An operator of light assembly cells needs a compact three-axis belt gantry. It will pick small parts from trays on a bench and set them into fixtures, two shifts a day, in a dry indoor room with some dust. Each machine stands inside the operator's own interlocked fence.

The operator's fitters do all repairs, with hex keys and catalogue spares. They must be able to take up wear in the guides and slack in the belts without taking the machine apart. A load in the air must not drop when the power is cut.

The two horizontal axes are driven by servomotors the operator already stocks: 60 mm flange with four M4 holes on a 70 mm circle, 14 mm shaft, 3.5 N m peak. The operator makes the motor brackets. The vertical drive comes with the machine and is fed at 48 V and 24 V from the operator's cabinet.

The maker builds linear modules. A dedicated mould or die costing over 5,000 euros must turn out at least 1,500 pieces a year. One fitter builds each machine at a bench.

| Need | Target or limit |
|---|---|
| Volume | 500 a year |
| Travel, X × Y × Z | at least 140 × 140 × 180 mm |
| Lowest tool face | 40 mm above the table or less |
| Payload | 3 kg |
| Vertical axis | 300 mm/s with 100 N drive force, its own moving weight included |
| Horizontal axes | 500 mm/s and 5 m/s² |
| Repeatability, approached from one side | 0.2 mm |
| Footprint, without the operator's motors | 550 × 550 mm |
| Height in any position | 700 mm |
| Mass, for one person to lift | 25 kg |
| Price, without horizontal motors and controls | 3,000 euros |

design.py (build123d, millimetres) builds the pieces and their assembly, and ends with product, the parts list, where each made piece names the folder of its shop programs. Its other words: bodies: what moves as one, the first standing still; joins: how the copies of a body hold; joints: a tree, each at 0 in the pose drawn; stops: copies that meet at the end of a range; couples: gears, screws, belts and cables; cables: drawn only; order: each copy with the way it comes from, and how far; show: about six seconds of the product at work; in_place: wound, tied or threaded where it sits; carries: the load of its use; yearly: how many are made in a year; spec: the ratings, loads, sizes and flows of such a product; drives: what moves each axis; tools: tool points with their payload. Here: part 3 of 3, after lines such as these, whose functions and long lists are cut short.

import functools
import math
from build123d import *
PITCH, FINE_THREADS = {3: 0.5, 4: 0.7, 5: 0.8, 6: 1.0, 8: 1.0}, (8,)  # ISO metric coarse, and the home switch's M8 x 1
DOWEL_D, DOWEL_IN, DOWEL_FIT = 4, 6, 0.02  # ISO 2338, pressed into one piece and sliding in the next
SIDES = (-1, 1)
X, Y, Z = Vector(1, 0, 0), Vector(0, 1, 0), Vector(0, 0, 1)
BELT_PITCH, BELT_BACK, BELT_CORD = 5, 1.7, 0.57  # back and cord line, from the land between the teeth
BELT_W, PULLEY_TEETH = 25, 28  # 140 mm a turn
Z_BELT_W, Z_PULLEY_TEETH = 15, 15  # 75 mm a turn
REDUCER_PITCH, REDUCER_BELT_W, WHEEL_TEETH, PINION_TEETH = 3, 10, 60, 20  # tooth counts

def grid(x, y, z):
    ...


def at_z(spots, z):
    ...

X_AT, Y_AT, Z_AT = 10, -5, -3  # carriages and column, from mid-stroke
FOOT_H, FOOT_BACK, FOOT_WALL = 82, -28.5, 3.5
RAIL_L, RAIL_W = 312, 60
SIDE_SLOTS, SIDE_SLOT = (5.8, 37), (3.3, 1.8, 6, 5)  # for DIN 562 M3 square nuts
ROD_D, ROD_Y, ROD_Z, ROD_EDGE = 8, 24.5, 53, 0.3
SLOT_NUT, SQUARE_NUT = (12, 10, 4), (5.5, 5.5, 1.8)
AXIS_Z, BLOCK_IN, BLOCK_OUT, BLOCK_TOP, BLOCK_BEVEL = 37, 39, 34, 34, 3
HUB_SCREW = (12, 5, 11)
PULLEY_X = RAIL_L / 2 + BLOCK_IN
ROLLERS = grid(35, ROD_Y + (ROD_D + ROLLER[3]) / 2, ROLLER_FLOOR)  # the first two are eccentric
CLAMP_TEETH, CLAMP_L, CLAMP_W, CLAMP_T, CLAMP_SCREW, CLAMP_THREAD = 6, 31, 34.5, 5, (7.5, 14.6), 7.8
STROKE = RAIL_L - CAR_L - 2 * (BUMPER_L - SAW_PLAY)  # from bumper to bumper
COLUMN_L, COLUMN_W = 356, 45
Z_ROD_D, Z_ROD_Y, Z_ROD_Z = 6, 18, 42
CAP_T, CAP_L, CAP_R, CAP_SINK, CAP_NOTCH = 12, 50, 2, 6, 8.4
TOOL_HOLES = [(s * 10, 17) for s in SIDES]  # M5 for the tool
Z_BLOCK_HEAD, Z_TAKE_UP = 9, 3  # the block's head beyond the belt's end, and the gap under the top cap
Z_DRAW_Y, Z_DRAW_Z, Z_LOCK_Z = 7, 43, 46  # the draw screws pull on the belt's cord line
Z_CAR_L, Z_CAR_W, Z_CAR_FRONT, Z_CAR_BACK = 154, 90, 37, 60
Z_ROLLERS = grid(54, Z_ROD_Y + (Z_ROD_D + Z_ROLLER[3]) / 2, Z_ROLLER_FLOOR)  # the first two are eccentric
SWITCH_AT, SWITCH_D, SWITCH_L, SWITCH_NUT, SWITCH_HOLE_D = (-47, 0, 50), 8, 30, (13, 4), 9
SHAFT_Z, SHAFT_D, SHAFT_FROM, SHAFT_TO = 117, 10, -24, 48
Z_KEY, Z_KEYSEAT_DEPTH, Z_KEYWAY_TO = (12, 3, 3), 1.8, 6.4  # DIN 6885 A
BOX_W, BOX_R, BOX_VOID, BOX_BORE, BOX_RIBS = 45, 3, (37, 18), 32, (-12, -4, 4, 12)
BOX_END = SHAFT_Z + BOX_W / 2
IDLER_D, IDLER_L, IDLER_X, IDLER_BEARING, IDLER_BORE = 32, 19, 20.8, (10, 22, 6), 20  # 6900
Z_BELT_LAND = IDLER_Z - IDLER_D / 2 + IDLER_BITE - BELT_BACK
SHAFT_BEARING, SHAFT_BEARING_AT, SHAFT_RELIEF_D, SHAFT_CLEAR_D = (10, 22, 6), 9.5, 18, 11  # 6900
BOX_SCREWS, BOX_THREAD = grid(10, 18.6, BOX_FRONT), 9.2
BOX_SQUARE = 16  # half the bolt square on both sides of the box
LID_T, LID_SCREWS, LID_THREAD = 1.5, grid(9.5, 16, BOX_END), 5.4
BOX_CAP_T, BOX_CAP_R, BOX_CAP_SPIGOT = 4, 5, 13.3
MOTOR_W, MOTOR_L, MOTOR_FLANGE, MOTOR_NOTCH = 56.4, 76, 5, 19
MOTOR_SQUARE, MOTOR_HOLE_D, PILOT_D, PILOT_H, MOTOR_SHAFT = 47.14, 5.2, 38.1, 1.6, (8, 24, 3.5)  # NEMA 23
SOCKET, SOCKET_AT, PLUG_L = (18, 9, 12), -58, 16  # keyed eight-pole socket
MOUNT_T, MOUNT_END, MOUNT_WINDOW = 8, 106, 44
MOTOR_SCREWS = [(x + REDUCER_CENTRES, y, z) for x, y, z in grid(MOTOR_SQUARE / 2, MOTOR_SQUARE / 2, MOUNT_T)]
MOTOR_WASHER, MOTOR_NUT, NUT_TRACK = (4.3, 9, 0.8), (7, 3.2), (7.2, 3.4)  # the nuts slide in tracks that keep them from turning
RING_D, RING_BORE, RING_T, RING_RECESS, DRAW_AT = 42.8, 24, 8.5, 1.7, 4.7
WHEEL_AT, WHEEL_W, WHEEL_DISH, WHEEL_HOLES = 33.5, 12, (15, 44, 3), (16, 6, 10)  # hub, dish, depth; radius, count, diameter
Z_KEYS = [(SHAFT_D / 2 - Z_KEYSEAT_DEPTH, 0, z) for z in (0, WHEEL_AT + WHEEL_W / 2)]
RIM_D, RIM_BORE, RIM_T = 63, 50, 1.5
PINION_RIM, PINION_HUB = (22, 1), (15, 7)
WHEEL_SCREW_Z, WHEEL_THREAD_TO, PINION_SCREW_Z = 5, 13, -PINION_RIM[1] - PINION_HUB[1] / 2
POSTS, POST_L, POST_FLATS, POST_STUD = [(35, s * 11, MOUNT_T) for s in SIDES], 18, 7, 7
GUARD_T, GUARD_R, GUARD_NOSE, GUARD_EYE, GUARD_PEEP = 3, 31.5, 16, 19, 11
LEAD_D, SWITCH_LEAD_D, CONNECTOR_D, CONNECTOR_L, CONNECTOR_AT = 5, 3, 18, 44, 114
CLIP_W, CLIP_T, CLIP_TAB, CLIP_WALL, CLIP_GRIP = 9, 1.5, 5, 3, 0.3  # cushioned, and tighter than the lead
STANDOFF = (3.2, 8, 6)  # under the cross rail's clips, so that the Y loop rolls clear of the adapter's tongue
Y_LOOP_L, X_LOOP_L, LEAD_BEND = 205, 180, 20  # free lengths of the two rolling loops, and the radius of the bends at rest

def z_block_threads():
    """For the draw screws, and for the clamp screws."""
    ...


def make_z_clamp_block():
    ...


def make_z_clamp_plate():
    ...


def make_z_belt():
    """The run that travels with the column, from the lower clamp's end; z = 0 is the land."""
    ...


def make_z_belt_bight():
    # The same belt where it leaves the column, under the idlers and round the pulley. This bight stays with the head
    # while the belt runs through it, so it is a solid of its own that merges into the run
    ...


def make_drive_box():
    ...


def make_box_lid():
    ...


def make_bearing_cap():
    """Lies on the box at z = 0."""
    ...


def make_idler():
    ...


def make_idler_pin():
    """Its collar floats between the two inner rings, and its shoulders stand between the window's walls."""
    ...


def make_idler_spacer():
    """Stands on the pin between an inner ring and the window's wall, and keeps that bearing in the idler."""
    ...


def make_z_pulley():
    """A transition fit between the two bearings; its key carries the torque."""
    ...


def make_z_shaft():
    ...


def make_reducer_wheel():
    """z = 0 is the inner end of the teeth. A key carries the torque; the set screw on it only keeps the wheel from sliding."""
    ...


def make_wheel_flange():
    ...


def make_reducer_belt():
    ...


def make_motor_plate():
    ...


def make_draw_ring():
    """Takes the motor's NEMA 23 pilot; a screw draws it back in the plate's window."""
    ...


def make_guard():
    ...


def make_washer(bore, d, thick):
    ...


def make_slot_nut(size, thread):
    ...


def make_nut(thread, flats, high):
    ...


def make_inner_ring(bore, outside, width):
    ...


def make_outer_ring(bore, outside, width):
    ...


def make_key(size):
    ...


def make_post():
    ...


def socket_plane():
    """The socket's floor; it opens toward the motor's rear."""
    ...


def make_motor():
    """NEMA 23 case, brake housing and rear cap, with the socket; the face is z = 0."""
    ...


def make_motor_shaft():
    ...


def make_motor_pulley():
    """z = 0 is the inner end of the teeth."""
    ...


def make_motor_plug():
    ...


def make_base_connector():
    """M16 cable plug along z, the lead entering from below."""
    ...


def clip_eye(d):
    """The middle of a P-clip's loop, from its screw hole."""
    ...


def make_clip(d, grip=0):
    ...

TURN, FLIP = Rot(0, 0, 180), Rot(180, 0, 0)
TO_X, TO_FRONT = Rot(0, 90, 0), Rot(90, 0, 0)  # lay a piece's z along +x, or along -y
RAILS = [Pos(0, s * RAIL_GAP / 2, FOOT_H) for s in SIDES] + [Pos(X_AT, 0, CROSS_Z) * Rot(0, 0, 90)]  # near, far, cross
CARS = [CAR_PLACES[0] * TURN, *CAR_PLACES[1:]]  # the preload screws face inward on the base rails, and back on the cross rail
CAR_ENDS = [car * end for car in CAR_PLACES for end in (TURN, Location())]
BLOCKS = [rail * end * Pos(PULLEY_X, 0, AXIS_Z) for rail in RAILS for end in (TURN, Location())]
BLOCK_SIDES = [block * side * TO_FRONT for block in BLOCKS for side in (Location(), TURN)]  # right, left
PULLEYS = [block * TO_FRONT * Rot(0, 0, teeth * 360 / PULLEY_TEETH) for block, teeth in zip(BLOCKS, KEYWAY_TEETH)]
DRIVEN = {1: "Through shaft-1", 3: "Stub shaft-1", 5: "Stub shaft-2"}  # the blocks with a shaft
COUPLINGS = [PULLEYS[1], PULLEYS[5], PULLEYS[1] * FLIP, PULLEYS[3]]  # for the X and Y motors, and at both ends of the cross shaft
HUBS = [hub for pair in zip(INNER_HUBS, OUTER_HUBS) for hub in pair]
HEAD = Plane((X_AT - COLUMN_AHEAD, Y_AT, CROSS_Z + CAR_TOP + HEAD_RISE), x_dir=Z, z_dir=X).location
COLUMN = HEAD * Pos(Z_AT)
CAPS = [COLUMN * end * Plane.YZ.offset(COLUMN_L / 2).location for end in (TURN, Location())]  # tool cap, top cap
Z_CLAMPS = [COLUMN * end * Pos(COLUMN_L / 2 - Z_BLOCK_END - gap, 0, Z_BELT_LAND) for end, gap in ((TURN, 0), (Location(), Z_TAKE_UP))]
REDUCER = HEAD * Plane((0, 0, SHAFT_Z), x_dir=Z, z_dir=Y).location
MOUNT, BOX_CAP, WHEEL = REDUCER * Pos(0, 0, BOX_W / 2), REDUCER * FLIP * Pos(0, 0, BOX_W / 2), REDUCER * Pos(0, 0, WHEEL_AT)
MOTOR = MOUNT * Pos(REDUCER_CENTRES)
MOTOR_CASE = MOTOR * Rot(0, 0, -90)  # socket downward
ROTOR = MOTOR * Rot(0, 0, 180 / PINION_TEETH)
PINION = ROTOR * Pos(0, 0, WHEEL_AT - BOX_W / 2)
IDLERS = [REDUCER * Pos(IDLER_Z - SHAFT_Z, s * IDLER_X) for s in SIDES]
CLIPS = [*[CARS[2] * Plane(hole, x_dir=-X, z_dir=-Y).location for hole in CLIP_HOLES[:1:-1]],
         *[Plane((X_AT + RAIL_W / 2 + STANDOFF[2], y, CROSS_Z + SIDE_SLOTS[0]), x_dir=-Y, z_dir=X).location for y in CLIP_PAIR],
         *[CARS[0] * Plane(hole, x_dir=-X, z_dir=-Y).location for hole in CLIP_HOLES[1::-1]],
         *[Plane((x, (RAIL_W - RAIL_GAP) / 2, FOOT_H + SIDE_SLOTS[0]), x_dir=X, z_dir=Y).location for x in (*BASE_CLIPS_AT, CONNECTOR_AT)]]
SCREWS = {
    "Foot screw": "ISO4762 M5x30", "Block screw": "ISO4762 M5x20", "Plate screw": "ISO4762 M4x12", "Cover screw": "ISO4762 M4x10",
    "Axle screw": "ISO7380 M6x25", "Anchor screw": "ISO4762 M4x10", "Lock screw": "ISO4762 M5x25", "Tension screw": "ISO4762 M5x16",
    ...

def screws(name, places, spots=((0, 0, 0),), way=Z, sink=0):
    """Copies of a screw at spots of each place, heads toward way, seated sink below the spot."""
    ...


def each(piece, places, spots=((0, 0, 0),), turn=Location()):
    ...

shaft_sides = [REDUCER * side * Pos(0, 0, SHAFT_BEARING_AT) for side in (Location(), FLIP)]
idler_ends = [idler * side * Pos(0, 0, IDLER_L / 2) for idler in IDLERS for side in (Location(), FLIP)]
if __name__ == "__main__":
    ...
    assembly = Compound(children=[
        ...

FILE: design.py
        *screws("Z draw screw", CAPS[1:], [(s * Z_DRAW_Y, Z_DRAW_Z, CAP_T) for s in SIDES]),  # Z draw screw
        *screws("Z lock screw", CAPS[1:], [(0, Z_LOCK_Z, 20 - Z_TAKE_UP)]),  # Z lock screw
        *each(make_z_clamp_block(), Z_CLAMPS),  # Z clamp block
        *each(make_z_clamp_plate(), Z_CLAMPS),  # Z clamp plate
        *screws("Z clamp screw", Z_CLAMPS, at_z(z_block_threads()[1], -CLAMP_T), -Z),  # Z clamp screw
        COLUMN * Pos(Z_BLOCK_HEAD - COLUMN_L / 2, 0, Z_BELT_LAND) * make_z_belt(),  # Z belt-1
        REDUCER * make_z_belt_bight(),  # Z belt bight-1
        HEAD * make_drive_box(),  # Drive box-1
        *screws("Box screw", [HEAD], at_z(BOX_SCREWS, Z_CAR_BACK), -Z),  # Box screw
        HEAD * Pos(0, 0, BOX_END) * make_box_lid(),  # Box lid-1
        *screws("Lid screw", [HEAD], LID_SCREWS, sink=-LID_T),  # Lid screw
        BOX_CAP * make_bearing_cap(),  # Bearing cap-1
        *screws("Bearing cap screw", [BOX_CAP], grid(BOX_SQUARE, BOX_SQUARE, BOX_CAP_T)),  # Bearing cap screw
        *each(make_idler(), IDLERS),  # Idler
        *each(make_outer_ring(*IDLER_BEARING), idler_ends, turn=FLIP),  # Idler bearing outer ring
        *each(make_inner_ring(*IDLER_BEARING), idler_ends, turn=FLIP),  # Idler bearing inner ring
        *each(make_idler_pin(), IDLERS),  # Idler pin
        *each(make_idler_spacer(), idler_ends),  # Idler spacer
        REDUCER * make_z_shaft(),  # Z shaft-1
        *each(make_key(Z_KEY), [REDUCER], Z_KEYS),  # Z key
        REDUCER * make_z_pulley(),  # Z pulley-1
        *each(make_inner_ring(*SHAFT_BEARING), shaft_sides),  # Shaft bearing inner ring
        *each(make_outer_ring(*SHAFT_BEARING), shaft_sides),  # Shaft bearing outer ring
        WHEEL * make_reducer_wheel(),  # Reducer wheel-1
        *each(make_wheel_flange(), [WHEEL], [(0, 0, -RIM_T), (0, 0, WHEEL_W)]),  # Wheel flange
        *screws("Set screw", [WHEEL], [(Z_KEYS[1][0] + Z_KEY[2] + 4, 0, WHEEL_SCREW_Z)], X),  # Set screw
        *screws("Set screw", [PINION], [(MOTOR_SHAFT[2] + 4, 0, PINION_SCREW_Z)], X),  # Set screw
        *screws("Set screw", [PINION], [(0, MOTOR_SHAFT[0] / 2 + 4, PINION_SCREW_Z)], Y),  # Set screw
        WHEEL * Pos(0, 0, WHEEL_W / 2) * make_reducer_belt(),  # Reducer belt-1
        MOUNT * make_motor_plate(),  # Motor plate-1
        *screws("Motor plate screw", [MOUNT], grid(BOX_SQUARE, BOX_SQUARE, MOUNT_T)),  # Motor plate screw
        MOTOR_CASE * make_motor(),  # Z motor-1
        ROTOR * make_motor_shaft(),  # Z motor rotor-1
        PINION * make_motor_pulley(),  # Motor pulley-1
        MOTOR * make_draw_ring(),  # Draw ring-1
        *screws("Motor screw", [MOUNT], at_z(MOTOR_SCREWS, -MOTOR_FLANGE - MOTOR_WASHER[2]), -Z),  # Motor screw
        *each(make_washer(*MOTOR_WASHER), [MOUNT], at_z(MOTOR_SCREWS, -MOTOR_FLANGE), FLIP),  # Motor washer
        *each(make_nut(4, *MOTOR_NUT), [MOUNT], at_z(MOTOR_SCREWS, MOUNT_T - NUT_TRACK[1])),  # Motor nut
        *screws("Motor draw screw", [MOUNT], [(MOUNT_END, 0, DRAW_AT)], X),  # Motor draw screw
        *each(make_post(), [MOUNT], POSTS),  # Guard post
        MOUNT * Pos(0, 0, MOUNT_T + POST_L) * make_guard(),  # Guard-1
        *screws("Guard screw", [MOUNT], POSTS, sink=-POST_L - GUARD_T),  # Guard screw
        MOTOR_CASE * socket_plane().location * make_motor_plug(),  # Motor plug-1
        *each(make_clip(LEAD_D, CLIP_GRIP), CLIPS[:-1]),  # Lead clip
        CLIPS[-1] * make_clip(CONNECTOR_D),  # Connector clip-1
        CLIPS[-1] * Pos(clip_eye(CONNECTOR_D)) * TO_X * make_base_connector(),  # Base connector-1
        *screws("Clip screw", CLIPS[:2] + CLIPS[4:], sink=-CLIP_T),  # Clip screw
        *each(make_washer(*STANDOFF), CLIPS[2:4], turn=FLIP),  # Clip standoff
        *screws("Standoff screw", CLIPS[2:4], sink=-CLIP_T),  # Standoff screw
        *each(make_slot_nut(SQUARE_NUT, 3), CLIPS[2:4], [(0, 0, -STANDOFF[2] - SIDE_SLOT[1])], FLIP),  # Square nut
        *each(make_slot_nut(SQUARE_NUT, 3), CLIPS[6:], [(0, 0, -SIDE_SLOT[1])], FLIP),  # Square nut
    ])


# ================================================================ The product
def of(piece, count=1, group=0):
    """The names of the copies in one group, where a piece comes in groups of count."""
    return [f"{piece}-{group * count + k + 1}" for k in range(count)]


def names(counts, group=0):
    return [name for piece, count in counts.items() for name in of(piece, count, group)]


def point(place, spot=(0, 0, 0)):
    return [round(v, 3) for v in (place * Pos(spot)).position]


def way(place, direction):
    return [round(v, 6) for v in (place * Pos(direction)).position - place.position]


def put(copies, direction, place=Location(), travel=60):
    return {"put": copies, "from": way(place, direction), "travel": travel}


def aside(group, first, *steps):
    return {"group": group, "steps": [{"put": first}, *steps]}


def made(material, finish, *pieces, **more):
    return {piece: {"folder": piece.lower().replace(" ", "_"), "material": material, "finish": finish, **more} for piece in pieces}


def bought(name, material, finish, grams, *threads):
    return {"bought": name, "material": material, "finish": finish, "grams": grams, **({"threads": list(threads)} if threads else {})}


def thread(d, start, end, male=False):
    return {"male": male, "d": d, "pitch": PITCH[d], "from": list(start), "to": list(end)}


def rings(bearing, k):
    return of(f"{bearing} inner ring", 1, k) + of(f"{bearing} outer ring", 1, k)


def block_steps(b):
    right, left = BLOCK_SIDES[2 * b:2 * b + 2]
    stub = [aside(f"stub {b}", [DRIVEN[b]], put(of("Key", 1, b // 2), X, PULLEYS[b])),
            put([f"@stub {b}"], Z, right, 90)] if b in DRIVEN else []
    return [
        put(of("Block body", 1, b), X, BLOCKS[b]), put(of("Block screw", 3, b), X, BLOCKS[b], 100),
        aside(f"pulley {b}", of("End pulley", 1, b), *stub,
              *[put(copies, Z, BLOCK_SIDES[k]) for k in (2 * b, 2 * b + 1) for copies in (of("Pulley flange", 1, k), rings("Pulley bearing", k))]),
        aside(f"right plate {b}", of("Side plate right", 1, b), put(of("Bumper", 1, 2 * b), -X, BLOCKS[b])),
        aside(f"left plate {b}", of("Side plate left", 1, b), put(of("Bumper", 1, 2 * b + 1), -X, BLOCKS[b])),
        put([f"@left plate {b}"], Z, left), put(of("Plate screw", 5, 2 * b + 1), Z, left),
        put([f"@pulley {b}"], Z, right, 70),
        put([f"@right plate {b}"], Z, right), put(of("Plate screw", 5, 2 * b), Z, right),
    ]


def module_steps(m, nuts):
    """One size 60 module, built on the bench."""
    rail, car, ends = RAILS[m], CARS[m], (2 * m, 2 * m + 1)
    steps = [
        *[put([rod], s * Y, rail, 20) for rod, s in zip(of("Guide rod", 2, m), SIDES)], *[put([nut], X, rail, RAIL_L + 10) for nut in nuts],
        aside(f"carriage {m}", of("Carriage", 1, m), put(of("Dowel", 2, m) + of("Eccentric bush", 2, m), Z), put(of("Preload screw", 2, m), -Y, car),
              put(of("Roller washer", 4, m), -Z), *[put(list(pair), -Z) for pair in zip(of("Roller", 4, m), of("Roller inner ring", 4, m))],
              put(of("Axle screw", 4, m), -Z), put(of("Wiper", 4, m), -Z)),
        put([f"@carriage {m}"], X, car, RAIL_L), *block_steps(ends[0]), *block_steps(ends[1]), {"put": of("Belt", 1, m), "in_place": "threaded"},
    ]
    # Each clamp is screwed onto an end of the threaded belt above the rail, laid in the channel and slid into the carriage
    for e in ends:
        laid_in = {"path": [way(CAR_ENDS[e], X * 50), [0, 0, 40]]}
        steps += [aside(f"belt clamp {e}", of("Belt slider", 1, e), put(of("Clamp plate", 1, e), -Z), put(of("Clamp screw", 4, e), -Z)),
                  {"put": [f"@belt clamp {e}"], **laid_in}, {"put": of("Belt anchor", 1, e), **laid_in},
                  put(of("Tension screw", 1, e) + of("Lock screw", 2, e), X, CAR_ENDS[e], 40)]
    steps.append(put(of("Anchor screw", 4, m), Z))
    for b in ends:
        steps += [put(of("End cover", 1, b), X, BLOCKS[b]), put(of("Cover screw", 4, b), X, BLOCKS[b])]
    return aside(f"module {m}", of("Rail profile", 1, m), *steps)


def z_module_steps():
    idlers = []
    for k in range(2):
        idlers += [aside(f"idler {k}", of("Idler", 1, k), put(rings("Idler bearing", 2 * k), Z, REDUCER), put(of("Idler pin", 1, k), -Z, REDUCER),
                         put(rings("Idler bearing", 2 * k + 1), -Z, REDUCER),
                         *[put([spacer], out, REDUCER) for spacer, out in zip(of("Idler spacer", 2, k), (Z, -Z))]),
                   put([f"@idler {k}"], X)]
    # Each clamp is screwed onto an end of the threaded belt and laid in the column's channel
    clamps = []
    for k, out in enumerate((-Z, Z)):
        clamps += [aside(f"z clamp {k}", of("Z clamp block", 1, k), put(of("Z clamp plate", 1, k), -X), put(of("Z clamp screw", 4, k), -X)),
                   put([f"@z clamp {k}"], X), put([("Tool cap-1", "Top cap-1")[k]], out),
                   put(of("Cap screw", 4, k) + of(("Z anchor screw", "Z draw screw")[k], 2), out)]
    return aside(
        "z module", ["Z carriage-1"], put(of("Z dowel", 2) + of("Z eccentric bush", 2), X), put(of("Preload screw", 2, 3), Y),
        put(of("Z roller washer", 4), -X), *[put(list(pair), -X) for pair in zip(of("Z roller", 4), of("Z roller inner ring", 4))],
        put(of("Z roller washer", 4, 1) + of("Wiper", 4, 3), -X), put(of("Roller strip", 2), -X), put(of("Z axle screw", 4), -X),
        *[put(of(piece, 2, k), out) for k, out in enumerate((-Z, Z)) for piece in ("Oil cover", "Oil cover screw")],
        aside("column", ["Z profile-1"], *[put([rod], s * Y, COLUMN, 20) for rod, s in zip(of("Z rod", 2), SIDES)]), put(["@column"], Z, travel=COLUMN_L),
        *idlers,
        aside("drive head", ["Drive box-1"],
              aside("drive shaft", ["Z shaft-1"], put(["Z key-1"], X), put(["Z pulley-1"], Y), put(rings("Shaft bearing", 0), -Y),
                    put(rings("Shaft bearing", 1), Y)),
              put(["@drive shaft"], Y, travel=100), put(["Bearing cap-1"], Y), put(of("Bearing cap screw", 4), Y),
              put(["Z back plate-1"], -X), put(of("Box screw", 4), -X)),
        put(["@drive head"], X), put(of("Back screw", 4), X), {"put": ["Z belt-1", "Z belt bight-1"], "in_place": "threaded"}, *clamps,
        put(["Z lock screw-1"], Z), put(["Home switch-1"], X), put(["Switch nut-1"], X), put(["Box lid-1"], X), put(of("Lid screw", 4), X))


def coupling(k):
    return names({"Coupling inner hub": 1, "Coupling disc pack": 1, "Coupling outer hub": 1}, k)


def clipped(body, first, heading):
    """The lead's way through a pair of clips."""
    eyes = [(clip * Pos(clip_eye(LEAD_D))).position for clip in CLIPS[first:first + 2]]
    return [[body, eye + heading * s * CLIP_W / 2, heading] for eye, s in zip(eyes, SIDES)]

def u_turn(start, end, length=0):
    """The half circle between two opposite runs of the lead, which has that length between them; it is drawn on the first one's body."""
    (body, a, heading), (_, b, _) = start, end
    ahead = (b - a).dot(heading)
    across = b - a - heading * ahead
    r = across.length / 2
    first = a + heading * max((length - math.pi * r + ahead) / 2, ahead + 1, 1)
    return [[body, first, heading], [body, first + across / 2 + heading * r, across.normalized()], [body, first + across, -heading]]


def lead_way():
    plug = ["head", (MOTOR_CASE * socket_plane().location * Pos(0, 0, PLUG_L)).position, Y]
    head, cross, car, base = clipped("head", 0, -Y), clipped("bridge", 2, Y), clipped("bridge", 4, -X), clipped("frame", 6, X)
    behind = ["bridge", cross[1][1] + X * 2 * LEAD_BEND - Y * LEAD_BEND, -Y]
    spots = [plug, *u_turn(plug, head[0])[:2], *head, *u_turn(head[1], cross[0], Y_LOOP_L), *cross, *u_turn(cross[1], behind)[1:],
             ["bridge", car[0][1] + (X + Y) * LEAD_BEND, -Y], *car, *u_turn(car[1], base[0], X_LOOP_L), *base,
             ["frame", (CLIPS[-1] * Pos(clip_eye(CONNECTOR_D) - X * CONNECTOR_L / 2)).position, X]]
    return [[body, point(Location(), spot), way(Location(), heading)] for body, spot, heading in spots]


RAIL_PARTS = {"Rail profile": 1, "Guide rod": 2, "Belt": 1, "Block body": 2, "Block screw": 6, "Side plate right": 2, "Side plate left": 2,
              "Plate screw": 20, "Pulley bearing outer ring": 4, "End cover": 2, "Cover screw": 8, "Bumper": 4}
CAR_PARTS = {"Carriage": 1, "Roller inner ring": 4, "Roller washer": 4, "Axle screw": 4, "Eccentric bush": 2, "Wiper": 4, "Belt anchor": 2,
             "Anchor screw": 4, "Belt slider": 2, "Clamp plate": 2, "Clamp screw": 8, "Tension screw": 2, "Lock screw": 4, "Preload screw": 2, "Dowel": 2}
# What turns with each driven pulley. Pulleys 2 and 4 each run in their own bearings, and meet at the far coupling's discs.
SHAFT_PARTS = {1: [DRIVEN[1], "Key-1", *coupling(0), *coupling(2), "Cross shaft-1", *coupling(3)[1:], *of("Hub screw", 2), *of("Hub screw", 2, 2), "Hub screw-8"],
               3: [DRIVEN[3], "Key-2", "Coupling inner hub-4", "Hub screw-7"],
               5: [DRIVEN[5], "Key-3", *coupling(1), *of("Hub screw", 2, 1)]}
HEAD_PARTS = {"Z bracket": 1, "Base screw": 4, "Leg screw": 4, "Z back plate": 1, "Back screw": 4, "Z carriage": 1, "Z roller inner ring": 4,
              "Z roller washer": 8, "Z axle screw": 4, "Z eccentric bush": 2, "Z dowel": 2, "Roller strip": 2, "Z belt bight": 1,
              "Drive box": 1, "Box screw": 4, "Box lid": 1, "Lid screw": 4, "Bearing cap": 1, "Bearing cap screw": 4,
              "Idler bearing inner ring": 4, "Idler pin": 2, "Idler spacer": 4, "Shaft bearing outer ring": 2, "Oil cover": 4, "Oil cover screw": 4,
              "Home switch": 1, "Switch nut": 1, "Motor washer": 4, "Motor nut": 4,
              "Reducer belt": 1, "Motor plate": 1, "Motor plate screw": 4, "Z motor": 1, "Draw ring": 1, "Motor screw": 4,
              "Motor draw screw": 1, "Guard post": 2, "Guard": 1, "Guard screw": 2, "Motor plug": 1, "Lead clip": 2, "Clip screw": 2}
COLUMN_PARTS = {"Z profile": 1, "Z rod": 2, "Tool cap": 1, "Top cap": 1, "Cap screw": 8, "Z anchor screw": 2, "Z draw screw": 2,
                "Z lock screw": 1, "Z clamp block": 2, "Z clamp plate": 2, "Z clamp screw": 8, "Z belt": 1}
CLIP_SCREWS = [of("Clip screw", 2), of("Standoff screw", 2), of("Clip screw", 2, 1), of("Clip screw", 2, 2)]  # for each pair of clips
# For the near, far and cross module: the body of its rail, the body of its carriage, and its axis
MODULES = [("frame", "bridge", "x"), ("frame", "bridge", "x"), ("bridge", "head", "y")]
BLACK, CHAMPAGNE, RED = "#1b1b1e anodised aluminium", "#cfc2ab anodised aluminium", "#b8321c anodised aluminium"
ROLLER_NAME, Z_ROLLER_NAME = "U-groove roller ball bearing SG20 6 x 24 x 11", "U-groove roller ball bearing SG15 5 x 17 x 8"
BEARING_NAME, COUPLING_NAME = "ball bearing 6904-2RS 20 x 37 x 9", "clamp disc coupling 44 x 42, bores 14, 9 N m"
MOTOR_NAME = "stepper motor NEMA 23, 41 long, 0.75 N m, 3 A, 48 V, with 24 V spring brake of 1 N m, 76 long in all"
Z_BELT_NAME = "open timing belt HTD 5M-15, glass cord, 500 long"  # one belt: its run and its bight
X_RANGE, Y_RANGE = ([s * STROKE / 2 - at for s in SIDES] for at in (X_AT, Y_AT))
Z_RANGE = [s * (COLUMN_L - Z_CAR_L) / 2 - Z_AT for s in SIDES]
PAYLOAD = 3

product = {
    "name": "Three-axis belt gantry",
    "yearly": 500,
    "pieces": {
        **made("aluminium A380", "black paint", "Foot", "Side plate right", "Side plate left", "End cover"),
        **made("aluminium 6063-T6", CHAMPAGNE, "Rail profile", "Z profile", set=True),
        **made("aluminium 6063-T6", BLACK, "Block body", "Carriage", "Belt anchor", "Belt slider", "Clamp plate", "Z clamp plate", "Z carriage",
               "Z bracket", "Drive box"),
        **made("aluminium 6061-T6", BLACK, "Adapter plate", "Z back plate", "Top cap", "Tool cap", "Bearing cap", "Motor plate", "Z clamp block"),
        **made("aluminium 6061-T6", RED, "End pulley", "Z pulley", "Reducer wheel", "Wheel flange", "Pulley flange"),
        **made("aluminium 6061-T6", "anodised aluminium", "Idler"),
        **made("aluminium 5052-H32", BLACK, "Roller strip", "Box lid", "Guard", "Oil cover"),
        **made("hardened shaft steel", "chrome", "Guide rod", "Z rod"),
        **made("steel C45", "steel", "Stub shaft", "Through shaft", "Cross shaft", "Z shaft", "Idler pin"),
        **made("free-cutting steel 11SMnPb30", "blackened steel", "Eccentric bush", "Z eccentric bush", "Draw ring", "Idler spacer"),
        **made("rubber NBR", "#58a8e8 rubber", "Bumper"),
        **made("felt", "black felt", "Wiper"),
        **{piece: {"bought": name, "finish": "stainless steel"} for piece, name in SCREWS.items()},
        "Slot nut": bought("slot nut M5 12 x 10 x 4", "steel", "zinc steel", 3, thread(5, (0, 0, 0), (0, 0, SLOT_NUT[2]))),
        "Square nut": bought("square nut DIN 562 M3", "steel", "zinc steel", 0.4, thread(3, (0, 0, 0), (0, 0, SQUARE_NUT[2]))),
        "Belt": bought("open timing belt HTD 5M-25, glass cord, 885 long", "rubber", "black rubber", 90),
        "Z belt": bought(Z_BELT_NAME, "rubber", "black rubber", 19),
        "Z belt bight": bought(Z_BELT_NAME, "rubber", "black rubber", 12),
        "Reducer belt": bought("timing belt HTD 255-3M-10", "rubber", "black rubber", 7),
        "Pulley bearing inner ring": bought(BEARING_NAME, "steel", "steel", 12),
        "Pulley bearing outer ring": bought(BEARING_NAME, "steel", "steel", 25),
        **{f"Shaft bearing {part} ring": {"bought": "BEARING 6900"} for part in ("inner", "outer")},
        **{f"Idler bearing {part} ring": {"bought": "BEARING 6900"} for part in ("inner", "outer")},
        "Roller": bought(ROLLER_NAME, "steel", "steel", 20),
        "Roller inner ring": bought(ROLLER_NAME, "steel", "steel", 7),
        "Z roller": bought(Z_ROLLER_NAME, "steel", "steel", 7),
        "Z roller inner ring": bought(Z_ROLLER_NAME, "steel", "steel", 3),
        "Roller washer": bought("adjusting washer 6.2 x 12 x 1.5", "steel", "steel", 1),
        "Z roller washer": bought("adjusting washer 5.2 x 9 x 1", "steel", "steel", 0.3),
        "Dowel": {"bought": "ISO2338 4x12"},
        "Z dowel": {"bought": "ISO2338 4x20"},
        "Motor washer": {"bought": "ISO7089 M4", "finish": "stainless steel"},
        "Motor nut": {"bought": "ISO4032 M4", "finish": "blackened steel"},
        "Switch nut": {"bought": "ISO4035 M8x1"},
        "Home switch": bought("inductive proximity sensor M8 x 1 x 30, flush, 2 mm on all metals, 24 V, normally closed", "stainless steel",
                              "stainless steel", 9, thread(SWITCH_D, (0, 0, SWITCH_L), (0, 0, 0), male=True)),
        "Z key": bought("parallel key DIN 6885 A 3 x 3 x 12", "steel", "steel", 0.8),
        "Key": bought("parallel key DIN 6885-3 5 x 3 x 25", "steel", "steel", 3),
        **{f"Coupling {part} hub": bought(COUPLING_NAME, "aluminium", f"{colour} anodised aluminium", 58,
                                          thread(4, (HUB_SCREW[0], -0.5, HUB_SCREW[2]), (HUB_SCREW[0], -12, HUB_SCREW[2])))
           for part, colour in (("inner", "#4a2a22"), ("outer", "#7fae3c"))},
        "Coupling disc pack": bought(COUPLING_NAME, "steel", "blackened steel", 15),
        "Z motor": bought(MOTOR_NAME, "steel", "black paint", 850),
        "Z motor rotor": bought(MOTOR_NAME, "steel", "steel", 36),
        "Motor pulley": bought("timing pulley HTD 3M, 20 teeth, bore 8", "aluminium", RED, 9,
                               thread(4, (MOTOR_SHAFT[2], 0, PINION_SCREW_Z), (PINION_HUB[0] / 2, 0, PINION_SCREW_Z)),
                               thread(4, (0, MOTOR_SHAFT[0] / 2, PINION_SCREW_Z), (0, PINION_HUB[0] / 2, PINION_SCREW_Z))),
        "Guard post": bought("hexagon spacer M4 x 18, male and female", "steel", "blackened steel", 6,
                             thread(4, (0, 0, 0), (0, 0, -POST_STUD), male=True), thread(4, (0, 0, POST_L), (0, 0, POST_L / 2))),
        "Motor plug": bought("keyed latching plug, 8 poles, 5 A", "PA6", "black plastic", 3),
        "Base connector": bought("M16 keyed cable plug, 8 poles, 5 A", "PA6", "black plastic", 22),
        "Lead clip": bought("cushioned cable P-clip 4.7", "PA6", "black plastic", 1),
        "Clip standoff": bought("round spacer for M3, 3.2 x 8 x 6", "aluminium", BLACK, 0.7),
        "Connector clip": bought("cushioned cable P-clip 18", "PA6", "black plastic", 2.5),
    },
    "bodies": {
        "frame": of("Foot", 4),
        "bridge": [*names(CAR_PARTS, 0), *names(CAR_PARTS, 1), *names(RAIL_PARTS, 2), *of("Slot nut", 8, 1),
                   *names({"Adapter plate": 2, "Adapter screw": 8, "Tongue screw": 8, "Square nut": 2}), *of("Dowel", 10)[6:],
                   *of("Lead clip", 6)[2:], *of("Clip screw", 2, 1), *of("Clip standoff", 2), *of("Standoff screw", 2)],
        "head": names(CAR_PARTS, 2) + names(HEAD_PARTS) + of("Wiper", 4, 3) + of("Preload screw", 2, 3),
        "column": names(COLUMN_PARTS),
        **{f"pulley {b + 1}": names({"End pulley": 1, "Pulley flange": 2, "Pulley bearing inner ring": 2}, b) + SHAFT_PARTS.get(b, []) for b in range(6)},
        **{f"roller {k + 1}": of("Roller", 1, k) for k in range(12)},
        **{f"z roller {k + 1}": of("Z roller", 1, k) for k in range(4)},
        **{f"idler {k + 1}": names({"Idler": 1, "Idler bearing outer ring": 2}, k) for k in range(2)},
        "z shaft": names({"Z shaft": 1, "Z pulley": 1, "Shaft bearing inner ring": 2, "Reducer wheel": 1, "Wheel flange": 2, "Z key": 2, "Set screw": 1}),
        "z rotor": ["Z motor rotor-1", "Motor pulley-1", "Set screw-2", "Set screw-3"],
    },
    "joins": [
        *[[rod, f"Rail profile-{m + 1}", "crimp"] for m in range(3) for rod in of("Guide rod", 2, m)],
        *[[rod, "Z profile-1", "crimp"] for rod in of("Z rod", 2)],
        *[[inner, f"End pulley-{b + 1}", "press"] for b in range(6) for inner in of("Pulley bearing inner ring", 2, b)],
        *[[bumper, f"Side plate {hand}-{b + 1}", "press"] for b in range(6) for bumper, hand in zip(of("Bumper", 2, b), ("right", "left"))],
        *[[felt, carriage, "glue"] for m, carriage in enumerate(of("Carriage", 3) + ["Z carriage-1"]) for felt in of("Wiper", 4, m)],
        *[[shaft, f"End pulley-{b + 1}", "press"] for b, shaft in DRIVEN.items()],
        *[[hub, DRIVEN[b], "clamp"] for hub, b in zip(of("Coupling inner hub", 4), (1, 5, 1, 3))],
        *[[hub, "Cross shaft-1", "clamp"] for hub in of("Coupling outer hub", 2, 1)],
        *[[inner, "Z shaft-1", "press"] for inner in of("Shaft bearing inner ring", 2)],
        *[[outer, f"Idler-{k + 1}", "press"] for k in range(2) for outer in of("Idler bearing outer ring", 2, k)],
        *[[dowel, holder, "press"] for k, holder in enumerate(of("Carriage", 3) + of("Adapter plate", 2)) for dowel in of("Dowel", 2, k)],
        *[[dowel, "Z carriage-1", "press"] for dowel in of("Z dowel", 2)],
        *[[flange, "Reducer wheel-1", "press"] for flange in of("Wheel flange", 2)],
        ["Motor plug-1", "Z motor-1", "press"],  # held by its contacts and latch
        ["Connector clip-1", "Base connector-1", "clamp"],
    ],
    "joints": [
        {"name": "x", "type": "slide", "on": "frame", "moves": "bridge", "at": [X_AT, 0, FOOT_H + ROD_Z], "axis": X, "range": X_RANGE},
        {"name": "y", "type": "slide", "on": "bridge", "moves": "head", "at": point(CARS[2], (0, 0, ROD_Z)), "axis": Y, "range": Y_RANGE},
        {"name": "z", "type": "slide", "on": "head", "moves": "column", "at": point(HEAD, (0, 0, Z_ROD_Z)), "axis": Z, "range": Z_RANGE},
        *[{"name": name, "type": "hinge", "on": on, "moves": name, "at": point(place), "axis": way(place, Z)} for name, on, place in [
            *[(f"pulley {b + 1}", MODULES[b // 2][0], RAILS[b // 2] * Pos(SIDES[b % 2] * PULLEY_X, 0, AXIS_Z) * TURN * TO_FRONT) for b in range(6)],
            *[(f"roller {4 * m + k + 1}", MODULES[m][1], CARS[m] * Pos(spot)) for m in range(3) for k, spot in enumerate(at_z(ROLLERS, ROD_Z))],
            *[(f"z roller {k + 1}", "head", HEAD * Pos(spot)) for k, spot in enumerate(at_z(Z_ROLLERS, Z_ROD_Z))],
            *[(f"idler {k + 1}", "head", place) for k, place in enumerate(IDLERS)],
            ("z shaft", "head", REDUCER), ("z rotor", "head", MOTOR)]],
    ],
    "stops": [
        {"joint": "x", "at": X_RANGE[0], "between": ["Belt anchor-1", "Bumper-1"]},
        {"joint": "x", "at": X_RANGE[1], "between": ["Belt anchor-2", "Bumper-3"]},
        {"joint": "y", "at": Y_RANGE[0], "between": ["Belt anchor-5", "Bumper-9"]},
        {"joint": "y", "at": Y_RANGE[1], "between": ["Belt anchor-6", "Bumper-11"]},
        {"joint": "z", "at": Z_RANGE[0], "between": ["Top cap-1", "Z carriage-1"]},
        {"joint": "z", "at": Z_RANGE[1], "between": ["Tool cap-1", "Z carriage-1"]},
    ],
    # A toothed pulley turns once while its belt runs on by its teeth times their pitch
    "couples": [
        *[{"follows": f"pulley {b + 1}", "drive": MODULES[b // 2][2], "ratio": 360 / (PULLEY_TEETH * BELT_PITCH),
           "between": [f"End pulley-{b + 1}", f"Clamp plate-{b + 1}"], "belt": f"Belt-{b // 2 + 1}"} for b in range(6)],
        {"follows": "z shaft", "drive": "z", "ratio": 360 / (Z_PULLEY_TEETH * BELT_PITCH), "between": ["Z pulley-1", "Z belt-1"], "belt": "Z belt bight-1"},
        *[{"follows": f"idler {k}", "drive": "z", "between": [f"Idler-{k}", "Z belt-1"], "friction": True} for k in (1, 2)],
        {"follows": "z rotor", "drive": "z shaft", "ratio": WHEEL_TEETH / PINION_TEETH, "between": ["Motor pulley-1", "Reducer wheel-1"], "belt": "Reducer belt-1"},
        *[{"follows": f"roller {k + 1}", "drive": MODULES[k // 4][2], "between": [f"Roller-{k + 1}", f"Guide rod-{(2, 1, 3, 4, 5, 6)[k // 2]}"],
           "friction": True} for k in range(12)],
        *[{"follows": f"z roller {k + 1}", "drive": "z", "between": [f"Z roller-{k + 1}", f"Z rod-{k // 2 + 1}"], "friction": True} for k in range(4)],
    ],
    # X and Y are sold bare, each with a coupling for the buyer's motor; the cross shaft takes X on to the far rail.
    # Z: 0.45 N m running at 720 rpm and 0.75 N m holding, 3 to 1, on a pulley of 11.9 radius, at nine tenths efficiency.
    # Column and payload ask 0.16 N m of the brake. The reducer belt is set to 39 N a span: 75 N on the motor's shaft, 17 from its face.
    "drives": [{"joint": "z", "by": ["Z motor-1", "Z motor rotor-1"], "rated": 100, "peak": 170, "speed": 300, "brake": True}],
    "tools": [{"on": "Tool cap-1", "at": point(CAPS[0], (0, TOOL_HOLES[0][1], CAP_T)), "payload_kg": PAYLOAD}],
    # Supply rails, from the buyer's cabinet through the base connector and one lead of 4 x 0.34 + 4 x 0.14 mm2
    #   48 V, 3 A a phase: step driver to the Z motor's two windings, cores 1 to 4.
    #   24 V, 0.2 A: brake relay to the Z motor's brake, core 5, and back on core 6 (0 V).
    #   24 V, 0.02 A: control supply to the home switch, core 7, and back on core 6; its signal to the home input, core 8.
    #   The switch's own lead ends in poles 6 to 8 of the motor's socket. Z homes upward after each power-up or stop.
    # The cabinet's stop button opens the first two rails, and the brake closes by its springs. There is no encoder or fan.
    # Fuses and earth are the cabinet's. The lead is a PUR chain cable for 5 diameters of radius in constant flexing. It crosses Y and X
    # in two self-supporting loops that roll along the travel, clamped parallel at both ends; each bend is drawn on one body
    "cables": [
        {"d": LEAD_D, "finish": "black rubber", "through": lead_way()},
        {"d": SWITCH_LEAD_D, "finish": "black rubber", "through": [
            ["head", point(HEAD * Pos(SWITCH_AT), (0, 0, SWITCH_L)), X],
            ["head", point(HEAD, (-BOX_W / 2 - SWITCH_LEAD_D, 0, SHAFT_Z + 5)), X],
            ["head", point(MOTOR_CASE * socket_plane().location, (0, 0, -SOCKET[2] / 2)), Y]]},
    ],
    # The dowels set span and squareness; the cross shaft's hubs are clamped last, with the bridge on
    "order": [
        module_steps(0, [*of("Slot nut", 4), *of("Square nut", 5)[2:]]), {"put": ["@module 0"]},
        put(of("Foot", 2), -Z), put(of("Foot screw", 4), -Z, travel=100),
        put(coupling(2), Y), put(["Cross shaft-1"], Y), put(coupling(3), Y),
        module_steps(1, of("Slot nut", 4, 1)),
        aside("far rail", ["@module 1"], put(of("Foot", 2, 1), -Z), put(of("Foot screw", 4, 1), -Z, travel=100)), put(["@far rail"], Y),
        module_steps(2, [f"Slot nut-{k}" for k in (9, 10, 11, 12, 15, 16, 13, 14)] + of("Square nut", 2)),
        *[aside(f"adapter {k}", of("Adapter plate", 1, k), put(of("Dowel", 2, 3 + k), Z)) for k in range(2)],
        aside("bridge", ["@module 2"], put(["@adapter 0"], -Z), put(["@adapter 1"], -Z), put(of("Tongue screw", 8), -Z)),
        put(["@bridge"], Z), put(of("Adapter screw", 8), Z, travel=110),
        put(["Z bracket-1"], Z), put(of("Base screw", 4), Z, travel=90),
        z_module_steps(), {"put": ["@z module"], "path": [[-DOWEL_IN - 2, 0, 0], [0, 0, 220]]}, put(of("Leg screw", 4), X, travel=130),
        put(["Motor plate-1"], -Y), put(of("Motor plate screw", 4) + of("Guard post", 2) + of("Motor nut", 4), -Y), put(["Z key-2"], X, travel=15),
        aside("wheel", ["Reducer wheel-1"], put(["Wheel flange-1"], Y), put(["Wheel flange-2"], -Y)), put(["@wheel"], -Y), put(["Set screw-1"], X),
        aside("motor", ["Z motor-1", "Z motor rotor-1"], put(["Motor pulley-1"], -Y), put(["Set screw-2"], X, ROTOR), put(["Set screw-3"], Y, ROTOR),
              put(["Draw ring-1"], -Y)),
        put(["@motor"], Y), put(of("Motor washer", 4), Y, travel=100), put(of("Motor screw", 4), Y, travel=100),
        # The belt passes the flanges with the motor at the near end of its slots
        {"put": ["Reducer belt-1"], "in_place": "wound"}, put(["Motor draw screw-1"], X), put(["Guard-1"], -Y), put(of("Guard screw", 2), -Y),
        *[put(coupling(k), Z, COUPLINGS[k]) for k in range(2)], *[put(of("Hub screw", 1, k), Y, hub, 35) for k, hub in enumerate(HUBS)],
        put(["Motor plug-1"], Y, travel=25),
        put(of("Clip standoff", 2), X, travel=30),
        *[put(copies, Z, CLIPS[2 * k], 30) for k, pair in enumerate(CLIP_SCREWS) for copies in (of("Lead clip", 2, k), pair)],
        put(["Connector clip-1"], Y), put(["Base connector-1"], X), put(["Clip screw-7"], Y),
    ],
    "show": [
        {"move": {"x": -80, "y": -65, "z": 60}, "seconds": 1.2}, {"move": {"z": -90}, "seconds": 0.8}, {"move": {"z": 95}, "seconds": 0.9},
        {"move": {"x": 60, "y": 75}, "seconds": 1.2}, {"move": {"z": -90}, "seconds": 0.9}, {"move": {"x": 0, "y": 0, "z": 0}, "seconds": 1.2},
    ],
    "carries": [{"on": ["Tool cap-1"], "newtons": 10 * PAYLOAD}],
    "spec": {
        "grams": 18000,
        "mates": [["Motor plate-1", "NEMA 23"], ["Side plate right-2", "PCD 70"]],
    },
}
